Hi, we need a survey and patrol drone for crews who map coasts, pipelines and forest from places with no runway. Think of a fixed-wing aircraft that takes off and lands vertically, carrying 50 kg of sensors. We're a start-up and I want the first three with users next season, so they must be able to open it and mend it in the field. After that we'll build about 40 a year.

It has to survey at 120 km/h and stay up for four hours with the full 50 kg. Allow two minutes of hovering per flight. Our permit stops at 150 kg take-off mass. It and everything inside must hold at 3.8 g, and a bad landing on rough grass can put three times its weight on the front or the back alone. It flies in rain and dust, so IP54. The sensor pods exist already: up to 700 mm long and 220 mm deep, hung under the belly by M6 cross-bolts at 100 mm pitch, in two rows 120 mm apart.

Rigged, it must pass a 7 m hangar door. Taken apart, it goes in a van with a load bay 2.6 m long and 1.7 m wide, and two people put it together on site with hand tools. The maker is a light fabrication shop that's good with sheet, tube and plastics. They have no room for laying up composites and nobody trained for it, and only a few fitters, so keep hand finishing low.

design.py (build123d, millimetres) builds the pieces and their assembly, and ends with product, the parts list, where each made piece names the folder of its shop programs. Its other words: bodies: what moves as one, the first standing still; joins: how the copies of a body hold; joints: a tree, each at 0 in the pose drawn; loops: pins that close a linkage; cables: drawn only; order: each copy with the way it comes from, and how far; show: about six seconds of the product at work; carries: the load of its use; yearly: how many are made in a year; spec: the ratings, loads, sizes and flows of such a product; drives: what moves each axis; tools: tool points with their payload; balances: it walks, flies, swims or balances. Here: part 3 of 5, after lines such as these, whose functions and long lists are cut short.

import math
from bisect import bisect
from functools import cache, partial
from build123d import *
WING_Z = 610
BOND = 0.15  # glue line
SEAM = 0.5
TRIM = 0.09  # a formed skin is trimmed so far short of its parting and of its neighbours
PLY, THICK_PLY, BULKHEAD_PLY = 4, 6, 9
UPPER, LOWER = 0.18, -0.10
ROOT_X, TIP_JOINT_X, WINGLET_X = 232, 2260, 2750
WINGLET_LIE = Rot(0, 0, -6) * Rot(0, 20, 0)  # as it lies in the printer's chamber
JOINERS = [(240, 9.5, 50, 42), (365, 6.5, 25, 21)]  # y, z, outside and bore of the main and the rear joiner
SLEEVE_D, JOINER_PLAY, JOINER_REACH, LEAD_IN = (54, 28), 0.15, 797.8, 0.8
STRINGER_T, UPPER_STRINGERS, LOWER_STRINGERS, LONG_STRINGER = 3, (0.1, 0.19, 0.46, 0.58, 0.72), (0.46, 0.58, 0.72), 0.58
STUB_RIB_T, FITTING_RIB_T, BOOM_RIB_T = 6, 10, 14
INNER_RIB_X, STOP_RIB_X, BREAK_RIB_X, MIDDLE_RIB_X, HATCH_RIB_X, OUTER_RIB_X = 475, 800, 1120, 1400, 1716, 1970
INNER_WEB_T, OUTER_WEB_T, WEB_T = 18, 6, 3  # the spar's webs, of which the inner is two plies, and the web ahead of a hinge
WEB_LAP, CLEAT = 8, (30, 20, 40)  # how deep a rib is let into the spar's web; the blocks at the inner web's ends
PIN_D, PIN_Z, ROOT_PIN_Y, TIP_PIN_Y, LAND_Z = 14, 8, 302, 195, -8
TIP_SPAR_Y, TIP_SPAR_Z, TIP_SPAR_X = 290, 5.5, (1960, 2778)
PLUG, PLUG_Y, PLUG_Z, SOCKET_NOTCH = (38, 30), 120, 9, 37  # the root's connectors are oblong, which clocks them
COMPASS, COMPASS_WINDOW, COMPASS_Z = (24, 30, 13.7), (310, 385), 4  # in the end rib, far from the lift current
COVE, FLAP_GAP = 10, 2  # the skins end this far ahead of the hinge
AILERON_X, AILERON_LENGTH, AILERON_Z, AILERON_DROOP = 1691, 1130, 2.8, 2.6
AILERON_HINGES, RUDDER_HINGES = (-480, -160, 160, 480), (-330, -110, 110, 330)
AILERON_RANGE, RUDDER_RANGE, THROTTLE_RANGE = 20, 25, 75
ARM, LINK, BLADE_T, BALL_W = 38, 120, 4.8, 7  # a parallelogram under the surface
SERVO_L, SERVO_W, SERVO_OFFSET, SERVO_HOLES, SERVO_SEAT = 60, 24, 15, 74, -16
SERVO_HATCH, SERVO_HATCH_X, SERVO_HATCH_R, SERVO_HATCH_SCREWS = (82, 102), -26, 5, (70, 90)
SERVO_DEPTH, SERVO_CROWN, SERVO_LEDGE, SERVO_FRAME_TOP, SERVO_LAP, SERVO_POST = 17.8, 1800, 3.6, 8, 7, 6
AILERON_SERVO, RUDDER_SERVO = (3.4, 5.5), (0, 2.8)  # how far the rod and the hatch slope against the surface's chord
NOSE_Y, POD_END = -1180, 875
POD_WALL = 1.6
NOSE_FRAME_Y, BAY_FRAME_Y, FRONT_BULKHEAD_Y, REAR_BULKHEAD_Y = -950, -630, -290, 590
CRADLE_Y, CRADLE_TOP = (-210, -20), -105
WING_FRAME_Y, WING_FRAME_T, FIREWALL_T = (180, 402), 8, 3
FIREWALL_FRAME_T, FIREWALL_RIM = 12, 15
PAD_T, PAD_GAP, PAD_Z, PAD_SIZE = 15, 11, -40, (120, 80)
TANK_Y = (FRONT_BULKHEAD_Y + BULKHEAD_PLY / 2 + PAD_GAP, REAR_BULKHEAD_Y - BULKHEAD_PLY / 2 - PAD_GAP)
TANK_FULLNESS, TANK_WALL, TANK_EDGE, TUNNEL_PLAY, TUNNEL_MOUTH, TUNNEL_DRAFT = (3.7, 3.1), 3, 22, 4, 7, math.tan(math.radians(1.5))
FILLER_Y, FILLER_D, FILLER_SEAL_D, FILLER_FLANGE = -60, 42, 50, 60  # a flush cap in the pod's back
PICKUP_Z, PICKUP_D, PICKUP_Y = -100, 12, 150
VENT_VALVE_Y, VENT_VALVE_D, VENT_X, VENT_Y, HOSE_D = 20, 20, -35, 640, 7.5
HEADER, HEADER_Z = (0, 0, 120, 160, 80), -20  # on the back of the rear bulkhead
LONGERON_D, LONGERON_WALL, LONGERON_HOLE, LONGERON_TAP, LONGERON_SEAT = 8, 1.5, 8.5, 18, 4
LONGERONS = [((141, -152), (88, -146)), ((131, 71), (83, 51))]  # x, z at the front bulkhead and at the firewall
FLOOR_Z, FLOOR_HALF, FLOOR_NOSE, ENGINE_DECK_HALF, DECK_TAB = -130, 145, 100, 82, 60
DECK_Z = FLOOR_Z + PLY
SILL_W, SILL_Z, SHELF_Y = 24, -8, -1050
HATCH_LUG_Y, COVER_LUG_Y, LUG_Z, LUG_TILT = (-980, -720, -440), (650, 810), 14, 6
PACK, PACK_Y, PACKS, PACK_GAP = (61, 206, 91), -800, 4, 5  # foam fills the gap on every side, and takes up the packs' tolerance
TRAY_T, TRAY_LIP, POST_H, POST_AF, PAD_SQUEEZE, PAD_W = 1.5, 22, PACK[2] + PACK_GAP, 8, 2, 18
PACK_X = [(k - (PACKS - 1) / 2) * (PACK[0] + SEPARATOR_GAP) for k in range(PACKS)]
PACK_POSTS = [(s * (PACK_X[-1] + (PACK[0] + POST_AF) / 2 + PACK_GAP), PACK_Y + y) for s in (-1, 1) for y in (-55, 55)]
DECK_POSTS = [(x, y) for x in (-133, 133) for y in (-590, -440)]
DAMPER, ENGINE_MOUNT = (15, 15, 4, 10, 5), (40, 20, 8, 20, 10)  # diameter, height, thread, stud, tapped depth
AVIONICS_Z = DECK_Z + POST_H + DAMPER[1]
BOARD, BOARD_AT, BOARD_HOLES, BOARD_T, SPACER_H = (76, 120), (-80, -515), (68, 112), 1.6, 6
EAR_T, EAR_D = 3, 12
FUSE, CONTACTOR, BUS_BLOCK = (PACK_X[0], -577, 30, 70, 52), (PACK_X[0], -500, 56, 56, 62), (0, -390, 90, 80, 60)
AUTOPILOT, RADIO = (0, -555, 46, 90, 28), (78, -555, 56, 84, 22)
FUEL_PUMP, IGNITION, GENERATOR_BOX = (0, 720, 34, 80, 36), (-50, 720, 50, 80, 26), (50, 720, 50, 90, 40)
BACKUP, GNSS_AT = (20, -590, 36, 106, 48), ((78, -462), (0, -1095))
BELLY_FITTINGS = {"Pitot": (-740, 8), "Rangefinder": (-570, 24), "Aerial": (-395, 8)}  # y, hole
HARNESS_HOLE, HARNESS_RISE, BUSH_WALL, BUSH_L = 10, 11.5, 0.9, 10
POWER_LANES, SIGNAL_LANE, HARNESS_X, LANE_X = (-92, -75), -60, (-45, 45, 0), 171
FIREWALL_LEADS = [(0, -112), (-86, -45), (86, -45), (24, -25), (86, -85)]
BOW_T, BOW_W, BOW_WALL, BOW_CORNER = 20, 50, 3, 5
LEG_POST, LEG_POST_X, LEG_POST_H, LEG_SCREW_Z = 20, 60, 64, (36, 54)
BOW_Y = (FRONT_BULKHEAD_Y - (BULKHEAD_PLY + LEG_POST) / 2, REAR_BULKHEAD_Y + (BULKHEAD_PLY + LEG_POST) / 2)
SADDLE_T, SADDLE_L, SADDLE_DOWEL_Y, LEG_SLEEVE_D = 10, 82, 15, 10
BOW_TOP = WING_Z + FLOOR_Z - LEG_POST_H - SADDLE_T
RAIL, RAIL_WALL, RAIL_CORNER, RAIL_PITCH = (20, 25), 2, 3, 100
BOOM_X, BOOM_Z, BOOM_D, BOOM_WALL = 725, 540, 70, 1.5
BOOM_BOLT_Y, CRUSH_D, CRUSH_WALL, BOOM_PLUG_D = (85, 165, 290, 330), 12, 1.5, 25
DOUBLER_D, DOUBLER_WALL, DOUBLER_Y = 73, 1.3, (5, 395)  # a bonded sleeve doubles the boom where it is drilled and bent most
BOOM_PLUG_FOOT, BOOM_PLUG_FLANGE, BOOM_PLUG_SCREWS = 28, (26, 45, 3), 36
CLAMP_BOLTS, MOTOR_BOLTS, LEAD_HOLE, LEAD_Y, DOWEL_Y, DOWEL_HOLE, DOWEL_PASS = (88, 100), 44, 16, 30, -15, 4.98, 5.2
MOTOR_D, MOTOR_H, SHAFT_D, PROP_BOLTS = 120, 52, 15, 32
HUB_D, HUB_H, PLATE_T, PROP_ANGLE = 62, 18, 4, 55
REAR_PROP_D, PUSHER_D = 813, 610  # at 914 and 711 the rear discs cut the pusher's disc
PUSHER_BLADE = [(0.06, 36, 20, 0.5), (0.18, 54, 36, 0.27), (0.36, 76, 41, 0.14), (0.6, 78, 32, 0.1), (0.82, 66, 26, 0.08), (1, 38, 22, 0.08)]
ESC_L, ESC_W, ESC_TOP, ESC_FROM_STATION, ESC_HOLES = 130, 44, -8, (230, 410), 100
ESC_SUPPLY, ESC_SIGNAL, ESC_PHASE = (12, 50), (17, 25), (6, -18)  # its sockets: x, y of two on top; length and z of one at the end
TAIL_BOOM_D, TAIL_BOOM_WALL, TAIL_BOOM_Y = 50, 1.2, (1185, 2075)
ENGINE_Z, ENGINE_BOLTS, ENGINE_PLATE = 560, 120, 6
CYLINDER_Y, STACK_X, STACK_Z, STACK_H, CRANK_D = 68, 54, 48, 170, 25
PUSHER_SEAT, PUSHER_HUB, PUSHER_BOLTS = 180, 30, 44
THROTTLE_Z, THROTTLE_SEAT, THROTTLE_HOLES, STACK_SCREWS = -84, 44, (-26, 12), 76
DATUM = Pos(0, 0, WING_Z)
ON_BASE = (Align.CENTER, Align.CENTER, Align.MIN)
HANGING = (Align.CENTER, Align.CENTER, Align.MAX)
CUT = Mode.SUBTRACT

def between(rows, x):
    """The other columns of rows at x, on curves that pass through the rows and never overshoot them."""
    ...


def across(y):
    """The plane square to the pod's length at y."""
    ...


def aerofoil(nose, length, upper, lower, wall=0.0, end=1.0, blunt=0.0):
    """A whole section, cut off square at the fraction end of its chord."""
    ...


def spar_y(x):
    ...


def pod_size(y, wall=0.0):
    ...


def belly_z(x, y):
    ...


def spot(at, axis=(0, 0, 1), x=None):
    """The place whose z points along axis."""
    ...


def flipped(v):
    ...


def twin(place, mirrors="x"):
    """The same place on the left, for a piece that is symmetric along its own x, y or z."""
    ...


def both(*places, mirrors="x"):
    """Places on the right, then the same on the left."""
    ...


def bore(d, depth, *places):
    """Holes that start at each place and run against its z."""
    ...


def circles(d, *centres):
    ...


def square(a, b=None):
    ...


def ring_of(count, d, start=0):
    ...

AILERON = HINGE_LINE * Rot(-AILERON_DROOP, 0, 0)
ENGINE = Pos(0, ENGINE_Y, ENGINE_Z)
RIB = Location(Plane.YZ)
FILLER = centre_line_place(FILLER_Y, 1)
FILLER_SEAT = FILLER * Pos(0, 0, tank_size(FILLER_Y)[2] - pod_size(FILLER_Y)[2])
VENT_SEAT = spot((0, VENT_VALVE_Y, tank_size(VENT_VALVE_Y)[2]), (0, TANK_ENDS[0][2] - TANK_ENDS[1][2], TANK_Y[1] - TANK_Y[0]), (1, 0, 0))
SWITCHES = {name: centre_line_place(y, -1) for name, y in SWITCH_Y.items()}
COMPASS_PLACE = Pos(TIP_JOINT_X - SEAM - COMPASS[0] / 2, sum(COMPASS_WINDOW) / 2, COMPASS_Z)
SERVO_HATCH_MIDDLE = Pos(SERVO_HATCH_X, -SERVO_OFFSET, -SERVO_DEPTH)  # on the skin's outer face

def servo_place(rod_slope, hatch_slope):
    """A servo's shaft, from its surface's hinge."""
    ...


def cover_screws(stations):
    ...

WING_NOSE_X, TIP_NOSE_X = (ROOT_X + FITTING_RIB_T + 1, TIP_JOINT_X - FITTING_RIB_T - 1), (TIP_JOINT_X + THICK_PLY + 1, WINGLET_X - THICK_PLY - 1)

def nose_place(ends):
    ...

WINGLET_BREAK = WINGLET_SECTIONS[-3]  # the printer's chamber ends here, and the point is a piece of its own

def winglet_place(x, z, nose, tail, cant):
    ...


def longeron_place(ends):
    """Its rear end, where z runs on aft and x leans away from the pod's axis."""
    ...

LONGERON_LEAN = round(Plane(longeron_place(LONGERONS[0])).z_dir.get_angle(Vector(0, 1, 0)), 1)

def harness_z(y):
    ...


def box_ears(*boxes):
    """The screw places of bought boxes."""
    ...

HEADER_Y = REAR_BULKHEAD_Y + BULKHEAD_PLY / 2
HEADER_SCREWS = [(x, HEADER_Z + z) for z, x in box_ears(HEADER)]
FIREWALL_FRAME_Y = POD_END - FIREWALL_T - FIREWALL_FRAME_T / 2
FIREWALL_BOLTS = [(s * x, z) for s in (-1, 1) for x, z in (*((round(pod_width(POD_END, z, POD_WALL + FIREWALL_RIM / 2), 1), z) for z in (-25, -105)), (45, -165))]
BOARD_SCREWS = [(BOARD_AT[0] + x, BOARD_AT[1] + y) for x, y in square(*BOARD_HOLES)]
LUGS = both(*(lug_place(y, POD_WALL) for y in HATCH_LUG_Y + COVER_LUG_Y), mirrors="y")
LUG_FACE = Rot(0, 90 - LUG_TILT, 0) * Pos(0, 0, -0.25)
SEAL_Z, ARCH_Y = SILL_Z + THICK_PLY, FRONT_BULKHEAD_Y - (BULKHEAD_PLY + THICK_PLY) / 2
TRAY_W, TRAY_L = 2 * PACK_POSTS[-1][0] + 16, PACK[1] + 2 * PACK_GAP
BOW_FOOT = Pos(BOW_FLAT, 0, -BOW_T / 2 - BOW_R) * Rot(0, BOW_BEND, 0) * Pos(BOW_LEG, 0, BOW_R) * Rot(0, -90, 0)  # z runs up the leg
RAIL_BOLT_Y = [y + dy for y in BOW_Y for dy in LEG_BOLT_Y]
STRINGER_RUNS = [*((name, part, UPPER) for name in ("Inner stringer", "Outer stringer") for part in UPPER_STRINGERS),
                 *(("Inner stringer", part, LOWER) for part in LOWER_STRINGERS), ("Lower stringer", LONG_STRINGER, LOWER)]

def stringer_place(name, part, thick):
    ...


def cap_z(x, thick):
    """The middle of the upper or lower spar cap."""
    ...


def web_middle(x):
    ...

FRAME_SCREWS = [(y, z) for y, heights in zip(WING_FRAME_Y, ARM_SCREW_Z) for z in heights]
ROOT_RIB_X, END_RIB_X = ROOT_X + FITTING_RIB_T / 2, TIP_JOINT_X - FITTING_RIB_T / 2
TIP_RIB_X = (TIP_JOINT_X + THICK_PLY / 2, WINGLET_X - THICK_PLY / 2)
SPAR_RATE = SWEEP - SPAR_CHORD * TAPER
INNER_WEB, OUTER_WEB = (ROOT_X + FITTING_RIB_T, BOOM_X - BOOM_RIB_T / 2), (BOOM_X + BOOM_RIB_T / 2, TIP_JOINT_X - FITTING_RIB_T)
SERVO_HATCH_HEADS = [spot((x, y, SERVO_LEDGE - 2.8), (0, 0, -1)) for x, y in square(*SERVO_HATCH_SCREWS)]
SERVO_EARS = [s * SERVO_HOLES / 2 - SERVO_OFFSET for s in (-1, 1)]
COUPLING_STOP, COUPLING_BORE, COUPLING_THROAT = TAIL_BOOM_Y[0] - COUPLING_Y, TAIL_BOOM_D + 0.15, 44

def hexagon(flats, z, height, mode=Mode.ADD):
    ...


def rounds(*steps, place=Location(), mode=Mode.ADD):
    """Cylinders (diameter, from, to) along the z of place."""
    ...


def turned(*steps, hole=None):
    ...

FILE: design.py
# Lift motor: base and stator, winding, two bearings, bell with magnets and shaft
TEETH, POLES, TOOTH_Z, BEARING_Z = 24, 28, (13, 33), (2, 28)


def stator_teeth():
    with BuildSketch(Plane.XY.offset(TOOTH_Z[0])) as teeth, PolarLocations(45, TEETH):
        Rectangle(16, 5)
    return teeth.sketch


def make_motor_stator():
    with BuildPart() as stator:
        rounds((MOTOR_D - 6, 0, 4), (40, 4, 37), (76, 21, 24), (80, *TOOTH_Z))
        rounds((70, TOOTH_Z[0], 21), (70, 24, TOOTH_Z[1]), mode=CUT)
        rounds((40, 4, 37))
        extrude(stator_teeth(), amount=TOOTH_Z[1] - TOOTH_Z[0])
        for x, y in square(MOTOR_BOLTS):
            rounds((11, 4, 11), place=Pos(x, y))
        rounds((28, 0, 37), *((32, z, z + 9) for z in BEARING_Z), mode=CUT)
        bore(16, 4, *((x, y, 4) for x, y in ring_of(6, 92)))
        bore(5, 9, *((x, y, 9) for x, y in square(MOTOR_BOLTS)))
    return stator.part


def make_motor_winding():
    with BuildPart() as winding:
        with BuildSketch(Plane.XY.offset(TOOTH_Z[0] - 4)):
            with PolarLocations(46, TEETH):
                Rectangle(10, 10)
            Circle(42.5)
            Circle(40.5, mode=CUT)
        extrude(amount=TOOTH_Z[1] - TOOTH_Z[0] + 8)
        extrude(stator_teeth(), amount=TOOTH_Z[1] - TOOTH_Z[0], mode=CUT)
    return winding.part


def make_motor_bell():
    radius = MOTOR_D / 2
    with BuildPart() as bell:
        with BuildSketch(Plane.XZ):
            Polygon((radius - 2.5, 6), (radius, 6), (radius, 41), (radius - 3, 44), (28, 45), (25, MOTOR_H), (0, MOTOR_H), (0, 40.5), (radius - 2.5, 40.5), align=None)
        revolve()
        with Locations((0, 0, sum(TOOTH_Z) / 2)), PolarLocations(radius - 4.2, POLES):
            Box(3.6, 10, TOOTH_Z[1] - TOOTH_Z[0])
        rounds((SHAFT_D - 0.04, 1, 41), (19, 0.6, 1.95), (19, 37.05, 41), (9.96, MOTOR_H, MOTOR_H + 8))
        bore(19, 8, *((x, y, 47) for x, y in ring_of(8, 82)))
        bore(5, 9.5, *((x, y, MOTOR_H) for x, y in ring_of(4, PROP_BOLTS, 45)))
    return bell.part


@cache
def propeller(d, rows, hub, pilot, screw, places, clockwise):
    """Two blades along x that push toward +z."""
    sections = [Pos(part * d / 2, 0, 0) * Rot(-angle, 0, 0) * RIB * aerofoil(-0.38 * width, width, 1.3 * thick, -0.7 * thick, blunt=0.5)
                for part, width, angle, thick in ((p, *between(rows, p)) for p in (rows[0][0] + (1 - rows[0][0]) * k / 12 for k in range(13)))]
    blade = Solid.make_loft(sections)
    with BuildPart() as prop:
        Cylinder(HUB_D / 2, hub)
        with PolarLocations(0, 2):
            add(blade if clockwise else blade.mirror(Plane.XZ))
        bore(pilot, hub, (0, 0, hub / 2))
        bore(screw, hub, *((x, y, hub / 2) for x, y in places))
    return prop.part


def make_lift_propeller(d, blade, clockwise):
    return propeller(d, tuple(blade), HUB_H, 10, 5.2, tuple(ring_of(4, PROP_BOLTS, 45)), clockwise)


def make_pusher_propeller():
    return propeller(PUSHER_D, tuple(PUSHER_BLADE), PUSHER_HUB, 12, 6.2, tuple(ring_of(6, PUSHER_BOLTS)), True)


PHASE_D, PHASES = 5, [(-2.8, -1.6), (2.8, -1.6), (0, 3.2)]
ESC_BASE = BOOM_WALL - BOOM_D / 2 + 0.05


def make_speed_controller():
    """Its y points toward the wing. Supply and signal plug in on top, and the motor at its end."""
    with BuildPart() as case:
        with BuildSketch(Plane.XZ):
            Circle(-ESC_BASE)
            with Locations((0, ESC_TOP - 3)):
                RectangleRounded(ESC_W, 60, 3, align=(Align.CENTER, Align.MAX), mode=Mode.INTERSECT)
        extrude(amount=ESC_L / 2, both=True)
        with BuildSketch(Plane.XY.offset(ESC_TOP)):
            with Locations((0, ESC_SUPPLY[1])):
                SlotCenterToCenter(2 * ESC_SUPPLY[0], 12)
            with Locations(*((s * ESC_SIGNAL[0], ESC_SIGNAL[1]) for s in (-1, 1))):
                Circle(3.5)
        extrude(amount=-4)
        rounds((13.5, 0, ESC_PHASE[0]), place=spot((0, -ESC_L / 2, ESC_PHASE[1]), (0, -1, 0)))
        bore(4, 8, *((0, s * ESC_HOLES / 2, ESC_BASE + 7.5) for s in (-1, 1)))
    return case.part


def servo_case(length, width, below, above, offset, holes, screw, shaft):
    """The ears lie on z = 0, and the shaft stands on the z axis."""
    with BuildPart() as case:
        with Locations((-offset, 0, -below)):
            Box(length, width, below + above, align=ON_BASE)
        fillet(case.edges().filter_by(Axis.Z), 2)
        with Locations((-offset, 0, 0)):
            Box(holes + 2.4 * screw, width - 4, 3, align=ON_BASE)
        bore(screw + 0.3, 3, *((-offset + s * holes / 2, 0, 3) for s in (-1, 1)))
        rounds((shaft + 0.06, 0, above), (shaft + 4.1, -3.05, 0), mode=CUT)
    return case.part


def make_servo_case():
    return servo_case(SERVO_L, SERVO_W, 38, 12, SERVO_OFFSET, SERVO_HOLES, 4, 8)


def make_servo_arm():
    seat = -SERVO_SEAT - BLADE_T / 2
    with BuildPart() as arm:
        with BuildSketch(Plane.XY.offset(seat)):
            Circle(8)
            with Locations((ARM / 2, 0)):
                SlotCenterToCenter(ARM, 11)
            circles(4.1, (ARM, 0))
        extrude(amount=BLADE_T)
        rounds((8, 0, seat), (12, -3, -0.05), (8, -1, 0))
    return arm.part


def make_throttle_servo_case():
    return servo_case(30, 13, 18, 8, -sum(THROTTLE_HOLES) / 2, THROTTLE_HOLES[1] - THROTTLE_HOLES[0], 3, 6)


def make_throttle_servo_shaft():
    return turned((10, -3, -0.05), (6, -1, 15))


ROD_END_REACH, ROD_LENGTH = 24, 90


def make_rod_end():
    with BuildPart() as eye:
        Cylinder(7, 5.2, rotation=(90, 0, 0))
        rounds((6.5, -ROD_END_REACH, -6))
        hexagon(7, -ROD_END_REACH, 4)
        rounds((4, -ROD_END_REACH, 10 - ROD_END_REACH), mode=CUT)
        Sphere(4.78, mode=CUT)
    return eye.part


def make_rod_end_ball():
    with BuildPart() as ball:
        Sphere(4.75)
        Box(10, BALL_W, 10, mode=Mode.INTERSECT)
        Cylinder(2, BALL_W, rotation=(90, 0, 0), mode=CUT)
    return ball.part


AFT = spot((0, 0, 0), (0, 1, 0), (1, 0, 0))
BUTTERFLY = spot((0, CYLINDER_Y, THROTTLE_Z), (1, 0, 0), (0, 1, 0))


def make_engine():
    with BuildPart(mode=Mode.PRIVATE) as barrel:
        axis = spot((0, CYLINDER_Y, 0), (1, 0, 0), (0, 1, 0))
        rounds((66, 40, 140), (78, 136, 158), (20, 158, 180), place=axis)
        for x in range(76, 133, 8):
            with BuildSketch(Plane(axis).offset(x)):
                RectangleRounded(92, 92, 20)
            extrude(amount=2.5)
        with Locations(*((152, CYLINDER_Y + y, 0) for y in (-30, -22, -14, 14, 22, 30))):
            Box(16, 4, 90, mode=CUT)
        with Locations((STACK_X, CYLINDER_Y, STACK_Z)):
            Box(36, STACK_SCREWS + 16, 30, align=HANGING)
    with BuildPart() as engine:
        with BuildSketch(Plane(AFT)):
            Circle(50)
            for angle in (45, -45):
                SlotCenterToCenter(ENGINE_BOLTS * math.sqrt(2), 30, rotation=angle)
            circles(8.5, *square(ENGINE_BOLTS))
        extrude(amount=ENGINE_PLATE)
        rounds((96, ENGINE_PLATE, 26), place=AFT)  # starter and generator
        with BuildSketch(Plane(AFT).offset(26)):
            RectangleRounded(88, 88, 22)
        extrude(amount=2 * (CYLINDER_Y - 26))
        with Locations(AFT * Pos(0, 0, 2 * CYLINDER_Y - 26)):
            Cone(36, 24, PUSHER_SEAT + 11 - 2 * CYLINDER_Y, align=ON_BASE)
        add([barrel.part, barrel.part.mirror(Plane.YZ)])
        with Locations((0, CYLINDER_Y, -40)):
            Box(44, 64, 64, align=HANGING)  # carburettor
        rounds((62, -126, -104), place=Pos(0, CYLINDER_Y))  # air filter
        for y in THROTTLE_HOLES:
            rounds((7, 20, THROTTLE_SEAT - 3), place=BUTTERFLY * Pos(y, 0, 0))
        bore(3, 8, *(BUTTERFLY * Pos(y, 0, THROTTLE_SEAT - 3) for y in THROTTLE_HOLES))
        rounds((30, -120, -30), place=Pos(0, CYLINDER_Y), mode=CUT)
        rounds((6.06, -30, 30), place=BUTTERFLY, mode=CUT)
        rounds((CRANK_D + 0.06, 20, PUSHER_SEAT), (76, CYLINDER_Y - 23, CYLINDER_Y + 23), place=AFT, mode=CUT)
        bore(5, 11, *((s * STACK_X, CYLINDER_Y + y * STACK_SCREWS / 2, STACK_Z) for s in (-1, 1) for y in (-1, 1)))
        bore(26, 20, *((s * STACK_X, CYLINDER_Y, STACK_Z) for s in (-1, 1)))
    return engine.part


def make_crankshaft():
    with BuildPart() as crank:
        rounds((CRANK_D, 22, PUSHER_SEAT), (72, CYLINDER_Y - 22.9, CYLINDER_Y + 22.9), (HUB_D + 2, PUSHER_SEAT - 14, PUSHER_SEAT), (11.96, PUSHER_SEAT, PUSHER_SEAT + 20))
        bore(6, 12.5, *((x, y, PUSHER_SEAT) for x, y in ring_of(6, PUSHER_BOLTS)))
    return crank.part


def make_butterfly():
    with BuildPart() as shaft:
        rounds((6, -24, 24), (10, 22.2, 33))
        rounds((6, THROTTLE_SEAT - 15, 33), mode=CUT)
        Cylinder(14.7, 1, rotation=(90, 0, 0))
    return shaft.part


def make_exhaust_stack():
    with BuildPart() as stack:
        with BuildSketch(Plane.XZ):
            with BuildLine():
                top = Polyline((0, STACK_H), (11, STACK_H), (11, STACK_H - 6))
                bulb = ThreePointArc(top @ 1, (32, STACK_H - 34), (24, STACK_H - 50))
                Polyline(bulb @ 1, (15, STACK_H - 54), (15, 0), (0, 0), (0, STACK_H))
            make_face()
        revolve()
        with BuildSketch():
            SlotOverall(STACK_SCREWS + 16, 34, rotation=90)
            circles(5.5, (0, -STACK_SCREWS / 2), (0, STACK_SCREWS / 2))
        extrude(amount=5)
        rounds((38, 70, 82))
        rounds((24, 0, 36), place=spot((0, 0, 88), (1, 0, 0)))
        rounds((26, 0, STACK_H - 20), (18, 0, STACK_H), mode=CUT)
    return stack.part


def make_box(x, y, width, length, height):
    """A unit in its case, with a lid seam and two ears."""
    with BuildPart() as box:
        with BuildSketch():
            RectangleRounded(width, length, 5)
        extrude(amount=height)
        chamfer(box.edges().group_by(Axis.Z)[-1], 1.5)
        with BuildSketch(Plane.XY.offset(height - 8)):
            RectangleRounded(width + 2, length + 2, 5)
            RectangleRounded(width - 1.2, length - 1.2, 4.4, mode=CUT)
        extrude(amount=0.8, mode=CUT)
        ears = box_ears((0, 0, width, length, height))
        with BuildSketch():
            with Locations(*((i, j - math.copysign(EAR_D / 2, j)) for i, j in ears)):
                SlotCenterToCenter(EAR_D, EAR_D, rotation=90)
            circles(4.5, *ears)
        extrude(amount=EAR_T)
    return box.part


def make_lift_battery():
    with BuildPart() as pack:
        Box(*PACK, align=ON_BASE)
        fillet(pack.edges(), 3)
    return pack.part


def make_gnss():
    with BuildPart() as puck:
        rounds((60, 0, 20))
        fillet(puck.edges().sort_by(Axis.Z)[-1], 6)
    return puck.part


def make_pitot():
    with BuildPart() as pitot:
        rounds((30, -2, 0), (7.8, -40, 14))
        rounds((7, -4, 70), place=spot((0, 0, -40), (0, -1, 0)))
        rounds((2, 5, 70), place=spot((0, 0, -40), (0, -1, 0)), mode=CUT)
    return pitot.part


def make_rangefinder():
    with BuildPart() as finder:
        Box(36, 36, 26, align=ON_BASE)
        rounds((23.6, -4, 0))
    return finder.part


def make_toggle_switch():
    with BuildPart() as switch:
        rounds((6, 0, 9), (3, 9, 19))
        Box(13, 8, 10, align=HANGING)
        Box(10, 0.8, 14, align=HANGING)
    return switch.part


def make_aerial():
    with BuildPart() as aerial:
        with BuildSketch():
            SlotOverall(60, 22, rotation=90)
        extrude(amount=-2)
        with BuildSketch(Plane.YZ):
            Polygon((-20, -2), (4, -60), (22, -60), (20, -2), align=None)
        extrude(amount=2.5, both=True)
        rounds((7.8, 0, 14))
    return aerial.part


FILLER_NECK = 34


def make_filler():
    """Its flange lies on the skin, and its neck passes a seal in the tank; the cap has a lever that folds flat."""
    with BuildPart() as filler:
        rounds((FILLER_FLANGE, 0, 1.5))
        chamfer(filler.edges().sort_by(Axis.Z)[-1], 1)
        rounds((FILLER_D, -FILLER_NECK, 0))
        chamfer(filler.edges().sort_by(Axis.Z)[0], 1)
        rounds((FILLER_D - 4, -FILLER_NECK, -10), mode=CUT)
        with BuildSketch(Plane.XY.offset(1.5)):
            Circle(FILLER_D / 2)
            Circle(FILLER_D / 2 - SEAM, mode=CUT)
            SlotOverall(28, 12, rotation=90)
            SlotOverall(27, 11, rotation=90, mode=CUT)
        extrude(amount=-1, mode=CUT)
    return filler.part


def make_filler_seal():
    inner, outer, under = FILLER_D / 2 - 0.4, FILLER_SEAL_D / 2, -TANK_WALL - 0.3
    with BuildPart() as seal:
        with BuildSketch(Plane.XZ):
            Polygon((inner + 1, 3), (outer + 4, 3), (outer + 4, 0), (outer, 0), (outer, under), (outer + 0.8, under), (outer - 1, under - 4), (inner, under - 4),
                    (inner, 2), align=None)
        revolve()
    return seal.part


def make_vent_valve():
    barb = spot((0, 0, HARNESS_RISE), (0, 1, 0))
    with BuildPart() as valve:
        rounds((VENT_VALVE_D, -12, 0), (VENT_VALVE_D + 10, 0, 3), (VENT_VALVE_D - 4, 3, 17))
        rounds((6, 0, 26), place=barb)
        rounds((4, 0, 26), place=barb, mode=CUT)
        rounds((8, -12, 14), mode=CUT)
    return valve.part

def make_compass():
    with BuildPart() as compass:
        Box(*COMPASS)
        fillet(compass.edges().filter_by(Axis.X), 2)
    return compass.part


def make_spherical_washer():
    """A ball washer in its cup, which stands on the firewall."""
    with BuildPart() as washer:
        rounds((12, -1, LONGERON_SEAT))
        rounds((6.4, -1, LONGERON_SEAT), mode=CUT)
        split(bisect_by=Plane(Rot(0, LONGERON_LEAN, 0)))
    return washer.part


# Each socket's insert floats by 1 mm in its shell, and the pins find it by their cones
CONTACTS = [(-9, -4, 10), (9, -4, 10), (0, 8, 8)]  # two power pins and a keyed signal insert
BOOM_CONTACTS = [(-2.5, -6, 10), (-2.5, 6, 10), (7.5, 0, 6)]
BOOM_MATE_Z = -14
BOOM_PLUG_SEAT = BOOM_Z + DOUBLER_D / 2 - WING_Z - BOOM_MATE_Z
SOCKET_BACK, PLUG_BACK = ROOT_X - STUB_RIB_T - 16, ROOT_X + FITTING_RIB_T + 14


def connector(body, contacts, face, pins):
    """A plug's pins stand out from its face; a socket (pins negative) is bored so deep."""
    with BuildPart() as part:
        body()
        for x, y, d in contacts:
            if pins > 0:
                rounds((d, face, face + pins - 1.5), place=Pos(x, y))
                with Locations((x, y, face + pins - 1.5)):
                    Cone(d / 2, d / 2 - 1.2, 1.5, align=ON_BASE)
            else:
                rounds((d + 0.1, face + pins, face), place=Pos(x, y), mode=CUT)
                with Locations((x, y, face)):
                    Cone(d / 2 + 0.05, d / 2 + 0.65, 0.6, align=HANGING, mode=CUT)
    return part.part


def root_shell(back, front):
    for more, z0, z1 in ((-0.2, -back, front), (6, -2, 0)):
        with BuildSketch(Plane.XY.offset(z0)) as section:
            SlotOverall(*(v + more for v in PLUG))
        extrude(section.sketch, amount=z1 - z0)


def make_root_socket():
    return connector(partial(root_shell, 16, STUB_RIB_T), CONTACTS, STUB_RIB_T, -12)


def make_root_plug():
    return connector(partial(root_shell, 14, FITTING_RIB_T), CONTACTS, FITTING_RIB_T, 11)


def make_boom_socket():
    """It fills its notch in the boom rib, and a cheek on each side of the rib locates it along the span."""
    def shell():
        with BuildSketch(Plane.YZ) as section:
            RectangleRounded(SOCKET_NOTCH - 0.2, 26, 3.2, align=(Align.CENTER, Align.MAX))
        extrude(section.sketch, amount=14, both=True)
        with Locations(*((s * (BOOM_RIB_T / 2 + 1.6), 0, 0) for s in (-1, 1))):
            Box(3, SOCKET_NOTCH + 6, 26, align=HANGING)

    return connector(shell, BOOM_CONTACTS, 0, -11)


def make_boom_plug():
    """Its flange is hollowed to the boom, which clocks it. All leads leave by its foot, so it lifts out with them through the open pylon."""
    def shell():
        width, length, height = BOOM_PLUG_FLANGE
        with Locations((0, 0, BOOM_PLUG_SEAT + height)):
            Box(width, length, 2 * height, align=HANGING)
        bore(DOUBLER_D, 2 * length, spot((0, length, BOOM_PLUG_SEAT - DOUBLER_D / 2), (0, 1, 0), (0, 0, -1)))
        bore(3.2, 2 * height, *((0, s * BOOM_PLUG_SCREWS / 2, BOOM_PLUG_SEAT + height) for s in (-1, 1)))
        rounds((BOOM_PLUG_D - 0.2, BOOM_Z + BOOM_PLUG_FOOT - WING_Z - BOOM_MATE_Z, 0))

    return connector(shell, BOOM_CONTACTS, 0, 10)


def make_tail_socket():
    return connector(lambda: rounds((16, -26, 0), (COUPLING_THROAT - 0.2, -6, 0)), [(0, 0, 10)], 0, -12)


def make_tail_plug():
    return connector(lambda: rounds((16, -22, 0), (TAIL_BOOM_D - 2 * TAIL_BOOM_WALL - 0.2, -6, 0)), [(0, 0, 10)], 0, 11)


def make_tank_fitting():
    return turned((PICKUP_D + 8, 0, 3), (PICKUP_D, -8, 8), (6, -18, 22), hole=(4, -18, 22))


def make_vent_outlet():
    return turned((2 * HARNESS_HOLE, -2, 0), (HARNESS_HOLE - 0.4, 0, 6), (6, 6, 20), hole=(4, -2, 20))


def make_post_sleeve():
    return ring(POST_AF + 2 * (PACK_GAP + PAD_SQUEEZE), 9.3, 0, POST_H)


def make_grommet():
    with BuildPart() as grommet:
        with BuildSketch(Plane.XZ):
            Polygon((4, 2), (7, 2), (8, 1), (8, 0), (6, 0), (6, -FIREWALL_T), (6.7, -FIREWALL_T), (5.5, -FIREWALL_T - 3), (4, -FIREWALL_T - 3), align=None)
        revolve()
    return grommet.part


def ring(d, hole, z0, z1):
    return turned((d, z0, z1), hole=(hole, z0, z1))


def joiner(y, z, d, hole):
    with BuildPart() as rod:
        add(ring(d - JOINER_PLAY, hole, 0, 2 * JOINER_REACH))
        chamfer(rod.edges().filter_by(GeomType.CIRCLE).group_by(SortBy.RADIUS)[-1], 3 * LEAD_IN / 2)
    return rod.part


SLEEVE_L, TIP_SLEEVE_L = STOP_RIB_X - PLY / 2 - ROOT_X, TIP_JOINT_X - OUTER_RIB_X + PLY / 2


def sleeve(d, hole, length):
    with BuildPart() as socket:
        add(ring(d, hole, 0, length))
        chamfer(socket.edges().filter_by(GeomType.CIRCLE).group_by(SortBy.RADIUS)[0].sort_by(Axis.Z)[0], LEAD_IN)
    return socket.part


def make_lead_seal():
    with BuildPart() as seal:
        rounds((LEAD_HOLE + 0.8, -BUSH_L, 0))
        bore(PHASE_D, BUSH_L, *((x, y, 0) for x, y in PHASES))
    return seal.part


def make_boom_cap():
    grip = BOOM_D - 2 * BOOM_WALL + 0.6
    return turned((BOOM_D, 0, 2), (grip - 2, -12, 0), *((grip, z, z + 1.5) for z in (-11, -7.5, -4)), hole=(grip - 7, -12, 0))


def cable_bush(hole):
    return ring(hole - 0.1, hole - 0.1 - 2 * BUSH_WALL, -BUSH_L, 0)


# ---------------------------------------------------------------- how it goes together

# Machine screws without a lock nut have a thread-locking patch, which is left undrawn
PLACES, BODIES, JOINS, JOINTS, LOOPS, DRIVES, GROUPS = {}, {"airframe": []}, [], [], [], [], []
UP, DOWN, BACK, FORWARD, OUTWARD, INWARD = (0, 0, 1), (0, 0, -1), (0, 1, 0), (0, -1, 0), (1, 0, 0), (-1, 0, 0)
HANDS = {1: "Right", -1: "Left"}


def numbers(v):
    return [round(c, 6) for c in Vector(v)]


def heading(place, way=UP):
    """A direction of that place, in the product's frame."""
    return (place * Pos(*way)).position - place.position


def join(kind, first, *others):
    JOINS.extend([first, other, kind] for other in others)


class Kit:
    """Pieces that are put together aside. Places and ways are given for the right side; side -1 mirrors them."""

    def __init__(self, name, side=1):
        self.name, self.side, self.steps = name, side, []

    def sided(self, v):
        return numbers(v if self.side > 0 else flipped(v))

    def copy(self, name, place, mirrors="x"):
        PLACES.setdefault(name, []).append(place if self.side > 0 else twin(place, mirrors))
        return f"{name}-{len(PLACES[name])}"

    def step(self, copies, way, travel):
        self.steps.append({"put": copies, "from": self.sided(way), "travel": travel} if self.steps else {"put": copies})
        return copies

    def put(self, name, place, way=UP, travel=100, mirrors="x", glue=()):
        copy = self.step([self.copy(name, place, mirrors)], way, travel)[0]
        join("glue", copy, *glue)
        return copy

    def unit(self, parts, way=UP, travel=100, mirrors="x"):
        """The parts of one bought unit, which go in together."""
        return self.step([self.copy(name, place, mirrors) for name, place in parts], way, travel)

    def fit(self, name, places, travel):
        """Screws, nuts, washers and the like: each comes along its own axis."""
        return [self.put(name, place, heading(place), travel) for place in places]

    def bolt(self, screw, places, travel, washer=None, nut=None, grip=0):
        """Screws whose seats lie at places, each on a washer (name, thickness) and with a nut behind the grip."""
        copies = self.fit(washer[0], places, 10) if washer else []
        copies += self.fit(screw, [p * Pos(0, 0, washer[1] if washer else 0) for p in places], travel)
        return copies + (self.fit(nut, [p * Pos(0, 0, -grip) * Rot(180, 0, 0) for p in places], 12) if nut else [])

    def take(self, kit, way=UP, travel=100):
        GROUPS.append({"group": kit.name, "steps": kit.steps})
        self.step([f"@{kit.name}"], way if kit.side == self.side else flipped(way), travel)

    def hinge(self, name, copies, place, axis, on="airframe", **more):
        BODIES[name] = copies
        JOINTS.append({"name": name, "type": "hinge", "on": on, "moves": name, "at": self.sided(place.position), "axis": self.sided(heading(place, axis)), **more})


def drive(joint, by, rated, peak, speed):
    DRIVES.append({"joint": joint, "by": by, "rated": rated, "peak": peak, "speed": speed})


def frame_at(y):
    return DATUM * Location(across(y))


def rib_at(x):
    return DATUM * Pos(x, 0, 0) * RIB


def from_below(z, points):
    return [DATUM * spot((x, y, z), DOWN) for x, y in points]


def rubber_mount(kit, name, place, travel):
    return kit.unit([(f"{name} {part}", place) for part in ("foot", "rubber", "top")], heading(place), travel)


def screw_boxes(kit, deck, z, boxes):
    """Each is screwed down from above, into nuts that are bonded under the deck."""
    ears = box_ears(*boxes.values())
    join("glue", deck, *kit.fit("Bonding nut", from_below(z, ears), 10))
    for name, box in boxes.items():
        kit.put(name, DATUM * Pos(*box[:2], z + PLY), travel=20)
    kit.fit("Button screw M4x12", [DATUM * Pos(x, y, z + PLY + EAR_T) for x, y in ears], 14)


def harness_bushes(kit, frame, y):
    for x in HARNESS_X:
        kit.put("Cable bush", DATUM * spot((x, y + BUSH_L - WING_FRAME_T / 2, harness_z(y)), BACK), BACK, 14, glue=[frame])


def bulkhead_kit(name, y, way):
    """A bulkhead with the posts for its bow on one face and the tank's pad on the other."""
    kit = Kit(name.lower())
    wall = kit.put(name, frame_at(y), mirrors="z")
    harness_bushes(kit, wall, y)
    inner, base = y - way * BULKHEAD_PLY / 2, FLOOR_Z - LEG_POST_H
    for x in (-LEG_POST_X, LEG_POST_X):
        kit.put("Leg post", DATUM * Pos(x, BOW_Y[way > 0], base), (0, way, 0), 20)
        kit.bolt("Button screw M5x25", [DATUM * spot((x, inner, base + z), (0, -way, 0)) for z in LEG_SCREW_Z], 30, ("Large washer M5", 1))
    kit.put("Tank pad", DATUM * spot((0, inner, PAD_Z), (0, -way, 0), OUTWARD), (0, -way, 0), 20, glue=[wall])
    return kit, wall


def fit_header_tank(kit, wall):
    seats = [DATUM * spot((x, HEADER_Y, z), BACK) for x, z in HEADER_SCREWS]
    join("glue", wall, *kit.fit("Bonding nut", [seat * Pos(0, 0, -BULKHEAD_PLY) * Rot(180, 0, 0) for seat in seats], 10))
    kit.put("Header tank", DATUM * spot((0, HEADER_Y, HEADER_Z), BACK, UP), BACK, 20)
    kit.fit("Cap screw M4x16", [seat * Pos(0, 0, EAR_T) for seat in seats], 20)


def fit_lined_frame(kit, name, liner, y, way, travel, bushes=False):
    part = Kit(name.lower())
    frame = part.put(name, frame_at(y))
    part.put(liner, frame_at(y), FORWARD, 12, glue=[frame])
    if bushes:
        harness_bushes(part, frame, y)
    kit.take(part, way, travel)
    return frame


def fit_firewall(kit):
    """It is bolted to its frame, and screwed to the ends of the longerons."""
    part = Kit("firewall")
    wall = part.put("Firewall", frame_at(POD_END - FIREWALL_T / 2))
    frame = part.put("Firewall frame", frame_at(FIREWALL_FRAME_Y), FORWARD, 20)
    seats = [DATUM * spot((x, POD_END, z), BACK) for x, z in FIREWALL_BOLTS]
    behind = [seat * Pos(0, 0, -FIREWALL_T - FIREWALL_FRAME_T) * Rot(180, 0, 0) for seat in seats]
    part.fit("Cap screw M4x25", seats, 30)
    part.fit("Washer M4", behind, 12)
    part.fit("Lock nut M4", [place * Pos(0, 0, 0.8) for place in behind], 12)
    kit.take(part, BACK, 30)
    seats = both(*(DATUM * longeron_place(ends) * Pos(0, 0, FIREWALL_T) for ends in LONGERONS), mirrors="y")
    kit.bolt("Cap screw M6x20", seats, 24, ("Spherical washer", LONGERON_SEAT))  # tightened to 3 N m
    return wall, frame


def pod_frame_kit():
    kit = Kit("pod frame")
    tank = kit.put("Tank", DATUM)  # it gets all its fittings and is leak-tested before it is built in
    join("weld", tank, *kit.fit("Tank fitting", [DATUM * spot((0, TANK_Y[1], PICKUP_Z), BACK)], 40), *kit.fit("Vent valve", [DATUM * VENT_SEAT], 20))
    join("snap", tank, *kit.fit("Filler seal", [DATUM * FILLER_SEAT], 15))
    frames = [fit_lined_frame(kit, f"{end} wing frame", f"{end} frame liner", y, BACK, 450, bushes=True) for end, y in zip(("Front", "Rear"), WING_FRAME_Y)]
    for name, y, way in (("Front bulkhead", FRONT_BULKHEAD_Y, -1), ("Rear bulkhead", REAR_BULKHEAD_Y, 1)):
        part, wall = bulkhead_kit(name, y, way)
        if way > 0:
            fit_header_tank(part, wall)
        kit.take(part, (0, way, 0), 40)
        frames.append(wall)
    bay = Kit("engine bay")
    deck = bay.put("Engine deck", DATUM * Pos(0, 0, FLOOR_Z))
    screw_boxes(bay, deck, FLOOR_Z, {"Fuel pump": FUEL_PUMP, "Ignition unit": IGNITION, "Generator unit": GENERATOR_BOX})
    kit.take(bay, BACK, 100)
    cradles = [fit_lined_frame(kit, f"{end} cradle", f"{end} cradle liner", y, DOWN, 90) for end, y in zip(("Front", "Rear"), CRADLE_Y)]
    for name, ends, passed in zip(("Lower longeron", "Upper longeron"), LONGERONS, (frames + cradles, frames)):
        for place in both(DATUM * longeron_place(ends), mirrors="y"):
            kit.put(name, place, heading(place), 1200, glue=passed)
    frames += fit_firewall(kit)
    join("glue", deck, *frames[3:])
    ribs = []
    for side in HANDS:
        stub = Kit(f"{HANDS[side].lower()} stub rib", side)
        ribs.append(stub.put("Stub rib", rib_at(ROOT_X - STUB_RIB_T / 2), mirrors="z"))
        stub.put("Lock pin", DATUM * spot((ROOT_X - STUB_RIB_T, ROOT_PIN_Y, PIN_Z), OUTWARD, UP), INWARD, 20, "y", ribs[-1:])
        stub.put("Root socket", DATUM * spot((ROOT_X - STUB_RIB_T, PLUG_Y, PLUG_Z), OUTWARD, BACK), INWARD, 20, glue=ribs[-1:])
        kit.take(stub, OUTWARD, 30)
    kit.fit("Cap screw M4x16", both(*(DATUM * spot((ROOT_X, y, z), OUTWARD) for y, z in FRAME_SCREWS)), 20)
    return kit, frames + cradles, ribs


def floor_kit():
    kit = Kit("floor")
    floor = kit.put("Floor", DATUM * Pos(0, 0, FLOOR_Z))
    tray = kit.put("Battery tray", DATUM * Pos(0, PACK_Y, DECK_Z), travel=20)
    for way in (-1, 1):
        lip = DATUM * spot((0, PACK_Y + way * TRAY_L / 2, DECK_Z + TRAY_LIP - PAD_W / 2), (0, -way, 0), OUTWARD)
        kit.put("Battery pad", lip, heading(lip), 20, glue=[tray])
    kit.fit("Deck post", [DATUM * Pos(x, y, DECK_Z + z) * Rot(0, 0, 30) for posts, z in ((PACK_POSTS, TRAY_T), (DECK_POSTS, 0)) for x, y in posts], 30)
    kit.fit("Button screw M4x12", from_below(FLOOR_Z, PACK_POSTS + DECK_POSTS), 16)
    kit.fit("Post sleeve", [DATUM * Pos(x, y, DECK_Z + TRAY_T) for x, y in PACK_POSTS], POST_H + 5)
    screw_boxes(kit, floor, FLOOR_Z, {"Main fuse": FUSE, "Contactor": CONTACTOR, "Bus block": BUS_BLOCK, "Backup battery": BACKUP})
    for x, y in DECK_POSTS:
        rubber_mount(kit, "Damper", DATUM * Pos(x, y, DECK_Z + POST_H), 14)
    return kit, floor


def avionics_kit():
    kit, top = Kit("avionics"), AVIONICS_Z + PLY
    deck = kit.put("Avionics deck", DATUM * Pos(0, 0, AVIONICS_Z))
    screw_boxes(kit, deck, AVIONICS_Z, {"Autopilot": AUTOPILOT, "Data radio": RADIO})
    kit.put("Satellite receiver", DATUM * Pos(*GNSS_AT[0], top), travel=20, glue=[deck])
    kit.fit("Spacer", [DATUM * Pos(x, y, top) for x, y in BOARD_SCREWS], 10)
    kit.put("Power board", DATUM * Pos(*BOARD_AT, top + SPACER_H), travel=20)
    kit.bolt("Cap screw M3x16", [DATUM * Pos(x, y, top + SPACER_H + BOARD_T) for x, y in BOARD_SCREWS], 20, nut="Lock nut M3", grip=PLY + SPACER_H + BOARD_T)
    return kit


def fit_engine(kit):
    seats = [ENGINE * Pos(x, -ENGINE_MOUNT[1], z) * AFT for x, z in square(ENGINE_BOLTS)]
    for seat in seats:
        rubber_mount(kit, "Engine mount", seat, 24)
    kit.fit("Lock nut M8", [seat * Pos(0, 0, -FIREWALL_T) * Rot(180, 0, 0) for seat in seats], 20)
    engine, crank, butterfly = kit.unit([("Engine", ENGINE), ("Crankshaft", ENGINE * AFT), ("Butterfly", ENGINE * BUTTERFLY)], BACK, 40)
    kit.bolt("Cap screw M8x16", [seat * Pos(0, 0, ENGINE_MOUNT[1] + ENGINE_PLATE) for seat in seats], 18, ("Washer M8", 1.6))
    for stack in both(ENGINE * Pos(STACK_X, CYLINDER_Y, STACK_Z), mirrors="y"):
        kit.put("Exhaust stack", stack, travel=20)
        kit.fit("Cap screw M5x14", [stack * Pos(0, s * STACK_SCREWS / 2, 5) for s in (-1, 1)], 16)
    servo = ENGINE * spot((THROTTLE_SEAT, CYLINDER_Y, THROTTLE_Z), INWARD, BACK)
    case, shaft = kit.unit([("Throttle servo", servo), ("Throttle servo shaft", servo)], OUTWARD, 30)
    kit.fit("Cap screw M3x10", [servo * spot((y, 0, 0), DOWN) for y in THROTTLE_HOLES], 14)
    join("press", shaft, butterfly)  # a splined shaft in a splined socket
    kit.hinge("throttle", [butterfly, shaft], ENGINE * BUTTERFLY, UP, range=[0, THROTTLE_RANGE])
    drive("throttle", [case, shaft], 0.6, 1, 300)
    hub = ENGINE * AFT * Pos(0, 0, PUSHER_SEAT + PUSHER_HUB)
    turning = [crank, kit.put("Pusher propeller", hub * Pos(0, 0, -PUSHER_HUB / 2) * Rot(180, 0, 0), BACK, 30), kit.put("Pusher plate", hub, BACK, 10)]
    turning += kit.fit("Cap screw M6x45", [hub * Pos(x, y, PLATE_T) for x, y in ring_of(6, PUSHER_BOLTS)], 50)
    kit.hinge("pusher", turning, hub, UP)
    drive("pusher", [engine, crank], 27, 33, 42000)


def belly_place(x, y):
    """A seat under the belly, z pointing into it."""
    return DATUM * spot((x, y, belly_z(x, y) - TRIM), (belly_z(x - 1, y) - belly_z(x + 1, y), 0, 2))


VENT_OUTLET = belly_place(VENT_X, VENT_Y)


def fit_legs(kit, belly):
    under = BOW_TOP - BOW_T - RAIL[1]
    for x in (-LEG_POST_X, LEG_POST_X):
        kit.put("Post seal", belly_place(x, BOW_Y[0]), DOWN, 20, glue=[belly])
    for y in BOW_Y:
        for x in (-LEG_POST_X, LEG_POST_X):
            saddle = kit.put("Bow saddle", Pos(x, y, BOW_TOP), DOWN, 20)
            join("press", saddle, kit.put("Dowel", Pos(x, y + SADDLE_DOWEL_Y, BOW_TOP - 4), DOWN, 14))
            kit.fit("Countersunk screw M8x25", [spot((x, y, BOW_TOP), DOWN)], 30)
        bow = kit.put("Bow", Pos(0, y, BOW_TOP), DOWN, 40)
        for place in both(Pos(0, y, BOW_TOP) * BOW_FOOT):
            kit.put("Foot", place, heading(place, DOWN), 25, glue=[bow])
    for x in (-LEG_POST_X, LEG_POST_X):
        rail = kit.put("Payload rail", Pos(x, 0, under + RAIL[1] / 2), DOWN, 20)
        for y in RAIL_BOLT_Y:
            kit.put("Leg sleeve", Pos(x, y, under), DOWN, 50, glue=[rail])
        kit.bolt("Cap screw M6x55", [spot((x, y, under), DOWN) for y in RAIL_BOLT_Y], 60, ("Large washer M6", 1.6))


def build_pod(kit):
    belly = kit.put("Belly", DATUM)
    frame, frames, stub_ribs = pod_frame_kit()
    kit.take(frame, travel=220)
    join("glue", belly, *frames, *stub_ribs)
    fittings = {name: DATUM * Pos(0, y, -pod_size(y)[1]) for name, (y, _) in BELLY_FITTINGS.items()}
    for name in ("Pitot", "Aerial"):
        kit.put(name, fittings[name] * Pos(0, 0, -0.1), DOWN, 20, glue=[belly])
    kit.put("Vent outlet", VENT_OUTLET, heading(VENT_OUTLET, DOWN), 25, glue=[belly])
    kit.put("Rangefinder", fittings["Rangefinder"] * Pos(0, 0, POD_WALL + 0.1), travel=20, glue=[belly])
    for name, place in SWITCHES.items():
        kit.put(name, DATUM * place * Pos(0, 0, -POD_WALL - TRIM), heading(place, DOWN), 30)
        kit.fit("Switch nut", [DATUM * place * Pos(0, 0, BOND)], 25)
    for side, hand in HANDS.items():
        kit.put(f"{hand} air scoop", DATUM, (side, 0, 0), 20, glue=[belly])
    bearers = [kit.put(name, frame_at(y), travel=200, glue=[belly]) for name, y in (("Nose frame", NOSE_FRAME_Y), ("Bay frame", BAY_FRAME_Y))]
    bearer = kit.put("Battery bearer", frame_at(PACK_Y), travel=200, glue=[belly])
    floor, board = floor_kit()
    kit.take(floor, travel=250)
    join("glue", board, *bearers, bearer, frames[2])
    sills = [kit.put("Sill", DATUM * Pos(0, 0, SILL_Z), travel=200, glue=[belly, *bearers, frames[2]])]
    sills += [kit.put("Rear sill", place, travel=120, glue=[belly, *frames[3:6]]) for place in both(DATUM * Pos(0, 0, SILL_Z + THICK_PLY / 2), mirrors="z")]
    for name, place, way, base in (("Hatch", DATUM * Pos(0, 0, SEAL_Z), UP, sills[0]), ("Arch", frame_at(ARCH_Y), FORWARD, frames[2])):
        coaming = kit.put(f"{name} coaming", place, way, 10, glue=[base])
        kit.put(f"{name} seal", place, way, 10, glue=[coaming])
    for lug in LUGS:
        at = lug.position
        copy = kit.put("Cover lug", DATUM * lug, travel=20, glue=[sills[0 if at.Y < 0 else 1 if at.X > 0 else 2]])
        join("press", copy, *kit.fit("Insert M4", [DATUM * lug * LUG_FACE], 12))
    kit.put("Satellite receiver", DATUM * Pos(*GNSS_AT[1], SILL_Z + THICK_PLY), travel=20, glue=sills[:1])
    strips = [kit.put("Seam strip", place, travel=100, glue=[belly]) for place in both(DATUM, mirrors="z")]
    saddle = kit.put("Wing saddle", DATUM, travel=120, glue=[belly, *frames[:3], *stub_ribs, *strips])
    kit.put("Filler", DATUM * FILLER * Pos(0, 0, BOND), heading(FILLER), FILLER_NECK + 10, glue=[saddle])
    kit.take(avionics_kit(), travel=60)
    kit.fit("Button screw M4x8", [DATUM * Pos(x, y, AVIONICS_Z + PLY) for x, y in DECK_POSTS], 12)
    fit_legs(kit, belly)
    fit_engine(kit)
    for place in FIREWALL_LEADS:
        join("snap", frames[4], kit.put("Grommet", DATUM * spot((place[0], POD_END, place[1]), BACK), BACK, 12))


def close_pod(kit):
    tray = DECK_Z + TRAY_T
    for x in PACK_X:
        pack = kit.put("Lift battery", DATUM * Pos(x, PACK_Y, tray), travel=140)
        if x < PACK_X[-1]:
            kit.put("Pack separator", DATUM * Pos(x + PACK[0] / 2, PACK_Y, tray + PACK[2] / 2) * RIB, OUTWARD, 10, glue=[pack])
    clamp = Kit("battery clamp")
    bar = clamp.put("Battery clamp", DATUM * Pos(0, PACK_Y, tray + POST_H))
    clamp.put("Battery pad", DATUM * Pos(0, PACK_Y, tray + PACK[2] - PAD_SQUEEZE), DOWN, 20, glue=[bar])
    kit.take(clamp, travel=60)
    kit.bolt("Cap screw M4x16", [DATUM * Pos(x, y, tray + POST_H + BULKHEAD_PLY) for x, y in PACK_POSTS], 18, ("Washer M4", 0.8))
    for name, lugs in (("Hatch", HATCH_LUG_Y), ("Rear cover", COVER_LUG_Y)):
        kit.put(name, DATUM, travel=160)
        kit.fit("Button screw M4x10", [DATUM * place for place in cover_screws(lugs)], 14)


def fit_servo_frame(kit, name, shaft, skin):
    seat, place = Kit(f"{name} servo frame", kit.side), shaft * SERVO_HATCH_MIDDLE
    frame = seat.put("Servo frame", place)
    join("press", frame, *seat.fit("Insert M3", [place * spot((x, y, SERVO_LEDGE), DOWN) for x, y in square(*SERVO_HATCH_SCREWS)], 10))
    kit.take(seat, heading(place), 20)
    join("glue", skin, frame)


def fit_servo(kit, name, flap_place, shaft):
    """The servo is bolted to its hatch, and the hatch is screwed to the frame in the skin."""
    seat, place = Kit(f"{name} servo", kit.side), shaft * SERVO_HATCH_MIDDLE
    seat.put(f"{HANDS[kit.side]} servo hatch", place)
    case = shaft * spot((SERVO_SEAT, 0, 0), OUTWARD, BACK)
    servo = seat.unit([("Servo", case), ("Servo arm", spot(case.position, heading(case), heading(flap_place, DOWN)))], heading(place), 50, "y")
    seat.bolt("Cap screw M4x16", [case * Pos(y, 0, 3) for y in SERVO_EARS], 20, nut="Lock nut M4", grip=3 + SERVO_POST)
    kit.take(seat, heading(place, DOWN), 40)
    kit.fit("Countersunk screw M3x8", [place * head for head in SERVO_HATCH_HEADS], 10)
    return servo


def hinge_web_kit(kit, name, flap_place, web_name, hinges):
    seat = Kit(f"{name} web", kit.side)
    web = seat.put(web_name, flap_place * Pos(0, -COVE - 1 - WEB_T / 2, 0) * Rot(90, 0, 0), mirrors="z")
    for x in hinges:
        seat.put("Hinge tab", flap_place * Pos(x, 0, 0) * RIB, heading(flap_place, FORWARD), 25, "z", [web])
    return seat, web


def hang_flap(kit, name, place, piece, pin, length, swing, slopes):
    """A control surface on its wire, its servo, and the rod from the servo's arm to its horn."""
    shaft = place * servo_place(*slopes)
    servo = fit_servo(kit, name, place, shaft)
    surface_ = Kit(f"{name} surface", kit.side)
    moving = [surface_.put(piece, place)]
    moving.append(surface_.put("Horn", place, heading(place, DOWN), 30, glue=moving[:1]))
    kit.take(surface_, heading(place, BACK), 40)
    kit.put(pin, place * spot((0, 0, 0), OUTWARD), heading(place, OUTWARD), length + 10)
    rod = Kit(f"{name} rod", kit.side)
    line = place * Pos(0, 0, -ARM) * Rot(slopes[0], 0, 0)
    eyes = [line * spot(((BLADE_T + BALL_W) / 2, y, 0), way, UP) for y, way in ((0, BACK), (-LINK, FORWARD))]
    link, balls = [rod.put("Push rod", eyes[0] * Pos(0, 0, (ROD_LENGTH - LINK) / 2))], []
    for eye in eyes:
        link += rod.fit("Thin nut M4", [eye * Pos(0, 0, -ROD_END_REACH - 2)], 14)
        end, ball = rod.unit([("Rod end", eye), ("Rod end ball", eye)], heading(eye), 14)
        link.append(end)
        balls.append(ball)
    kit.take(rod, heading(place, OUTWARD), 20)
    pins = [kit.bolt("Cap screw M4x20", [line * spot((BLADE_T / 2 + BALL_W, y, 0), OUTWARD)], 24, nut="Lock nut M4", grip=BALL_W + BLADE_T) for y in (0, -LINK)]
    axis = OUTWARD if kit.side > 0 else INWARD
    kit.hinge(name, [*moving, balls[0], *pins[0]], place, axis, range=[-swing, swing])
    kit.hinge(f"{name} arm", [servo[1], balls[1], *pins[1]], shaft, axis)
    kit.hinge(f"{name} rod", link, eyes[1], heading(eyes[1].inverse() * place, axis), on=f"{name} arm")
    LOOPS.append({"between": [f"{name} rod", name], "at": kit.sided(eyes[0].position), "axis": kit.sided(heading(place, axis))})
    drive(name, servo, 5, 8, 250)


def wing_kit(side):
    hand = HANDS[side]
    kit, flap_name = Kit(f"{hand.lower()} wing", side), f"{hand.lower()} aileron"
    skin = kit.put(f"{hand} lower skin", DATUM)
    fit_servo_frame(kit, flap_name, AILERON * servo_place(*AILERON_SERVO), skin)

    def cap_place(thick):
        root, tip = (Vector(x, spar_y(x), cap_z(x, thick)) for x in (ROOT_X + 0.5, TIP_JOINT_X))
        return DATUM * spot(root, (tip - root).cross(Vector(BACK)), tip - root)

    def stringers(thick):
        places = [(name, stringer_place(name, part, thick)) for name, part, surface_ in STRINGER_RUNS if surface_ == thick]
        return [kit.put(name, DATUM * place, heading(place, FORWARD) if thick > 0 else UP, 30, "z") for name, place in places]

    def web_place(x):
        return DATUM * spot((x, spar_y(x), 0), (SPAR_RATE, -1, 0), (1, SPAR_RATE, 0))

    cap = kit.put("Spar cap", cap_place(LOWER), travel=60, mirrors="y", glue=[skin])
    strip = kit.put(f"{hand} nose strip", DATUM * nose_place(WING_NOSE_X), travel=40, glue=[skin])
    join("glue", skin, *stringers(LOWER))
    plies = [kit.put("Inner web", Pos(0, s * INNER_WEB_T / 4, 0) * web_place(INNER_WEB[0]), mirrors="z", glue=[cap]) for s in (-1, 1)]
    outer_web = kit.put("Outer web", web_place(OUTER_WEB[0]), mirrors="z", glue=[cap])
    join("glue", *plies)
    light = {"Inner rib": INNER_RIB_X, "Stop rib": STOP_RIB_X, "Break rib": BREAK_RIB_X, "Middle rib": MIDDLE_RIB_X, "Hatch rib": HATCH_RIB_X,
             "Outer rib": OUTER_RIB_X, "End rib": END_RIB_X}
    ribs = [kit.put(name, rib_at(x), mirrors="z") for name, x in light.items()]
    root, hard = Kit(f"{hand.lower()} root rib", side), Kit(f"{hand.lower()} boom rib", side)
    ribs += [root.put("Root rib", rib_at(ROOT_RIB_X), mirrors="z"), hard.put("Boom rib", rib_at(BOOM_X), mirrors="z")]
    root.put("Root plug", DATUM * spot((ROOT_X + FITTING_RIB_T, PLUG_Y, PLUG_Z), INWARD, FORWARD), OUTWARD, 30, glue=ribs[-2:-1])
    hard.put("Boom socket", DATUM * Pos(BOOM_X, PLUG_Y, BOOM_MATE_Z) * Rot(180, 0, 0), DOWN, 40, "y", ribs[-1:])
    hinges, web = hinge_web_kit(kit, flap_name, AILERON, "Aileron web", AILERON_HINGES)
    for part in (root, hard, hinges):
        kit.take(part)
    for name, (y, z, *_) in zip(("Main sleeve", "Rear sleeve"), JOINERS):
        kit.put(name, DATUM * spot((ROOT_X, y, z), OUTWARD), INWARD, 580, glue=[ribs[0], *ribs[-2:]])
    kit.put("Tip sleeve", DATUM * spot((TIP_JOINT_X, TIP_SPAR_Y, TIP_SPAR_Z), INWARD), OUTWARD, TIP_SLEEVE_L + 10, glue=ribs[5:7])
    kit.put("Compass", DATUM * COMPASS_PLACE, OUTWARD, 30, glue=ribs[6:7])
    for x, rib in ((INNER_WEB[0] + TRIM, ribs[-2]), (INNER_WEB[1] - CLEAT[0] - TRIM, ribs[-1])):
        kit.put("Web cleat", DATUM * Pos(x, spar_y(x) - INNER_WEB_T / 2 - TRIM, web_middle(x)), UP, 60, "z", [plies[0], rib])
    join("glue", skin, *ribs, web)
    for ply in plies:
        join("glue", ply, ribs[0], *ribs[-2:])
    join("glue", outer_web, *ribs[1:-2], ribs[-1])
    upper_cap = kit.put("Spar cap", cap_place(UPPER), travel=30, mirrors="y", glue=[*plies, outer_web])
    upper = stringers(UPPER)
    join("glue", ribs[0], *upper[:len(UPPER_STRINGERS)])
    for rib in ribs[1:5]:
        join("glue", rib, *upper[len(UPPER_STRINGERS):])
    kit.put(f"{hand} upper skin", DATUM, travel=60, glue=[skin, upper_cap, strip, *upper, *ribs, web])
    hang_flap(kit, flap_name, AILERON, "Aileron", "Aileron wire", AILERON_LENGTH, AILERON_RANGE, AILERON_SERVO)
    return kit


def tip_kit(side):
    hand = HANDS[side]
    kit = Kit(f"{hand.lower()} tip", side)
    ribs = [kit.put("Tip root rib", rib_at(TIP_RIB_X[0]), mirrors="z")]
    kit.put("Lock pin", DATUM * spot((TIP_JOINT_X + THICK_PLY, TIP_PIN_Y, PIN_Z), INWARD, UP), OUTWARD, 20, "y", ribs)
    spar = kit.put("Tip spar", DATUM * spot((TIP_SPAR_X[0], TIP_SPAR_Y, TIP_SPAR_Z), OUTWARD), OUTWARD, 320, glue=ribs)
    ribs.append(kit.put("Winglet rib", rib_at(TIP_RIB_X[1]), OUTWARD, 40, "z", [spar]))
    skin = kit.put(f"{hand} lower tip skin", DATUM, DOWN, 30, glue=ribs)
    strip = kit.put(f"{hand} tip nose strip", DATUM * nose_place(TIP_NOSE_X), UP, 40, glue=[skin])
    kit.put(f"{hand} upper tip skin", DATUM, UP, 40, glue=[skin, strip, *ribs])
    winglet = kit.put(f"{hand} winglet", DATUM * Pos(WINGLET_X, 0, 0) * WINGLET_LIE.inverse(), OUTWARD, 40, glue=[spar, ribs[1]])
    point = DATUM * winglet_place(*WINGLET_BREAK)
    kit.put(f"{hand} winglet point", point, heading(point, OUTWARD), 20, glue=[winglet])
    return kit


ROTORS = []  # joint, side, the bell's place, the propeller's piece and place
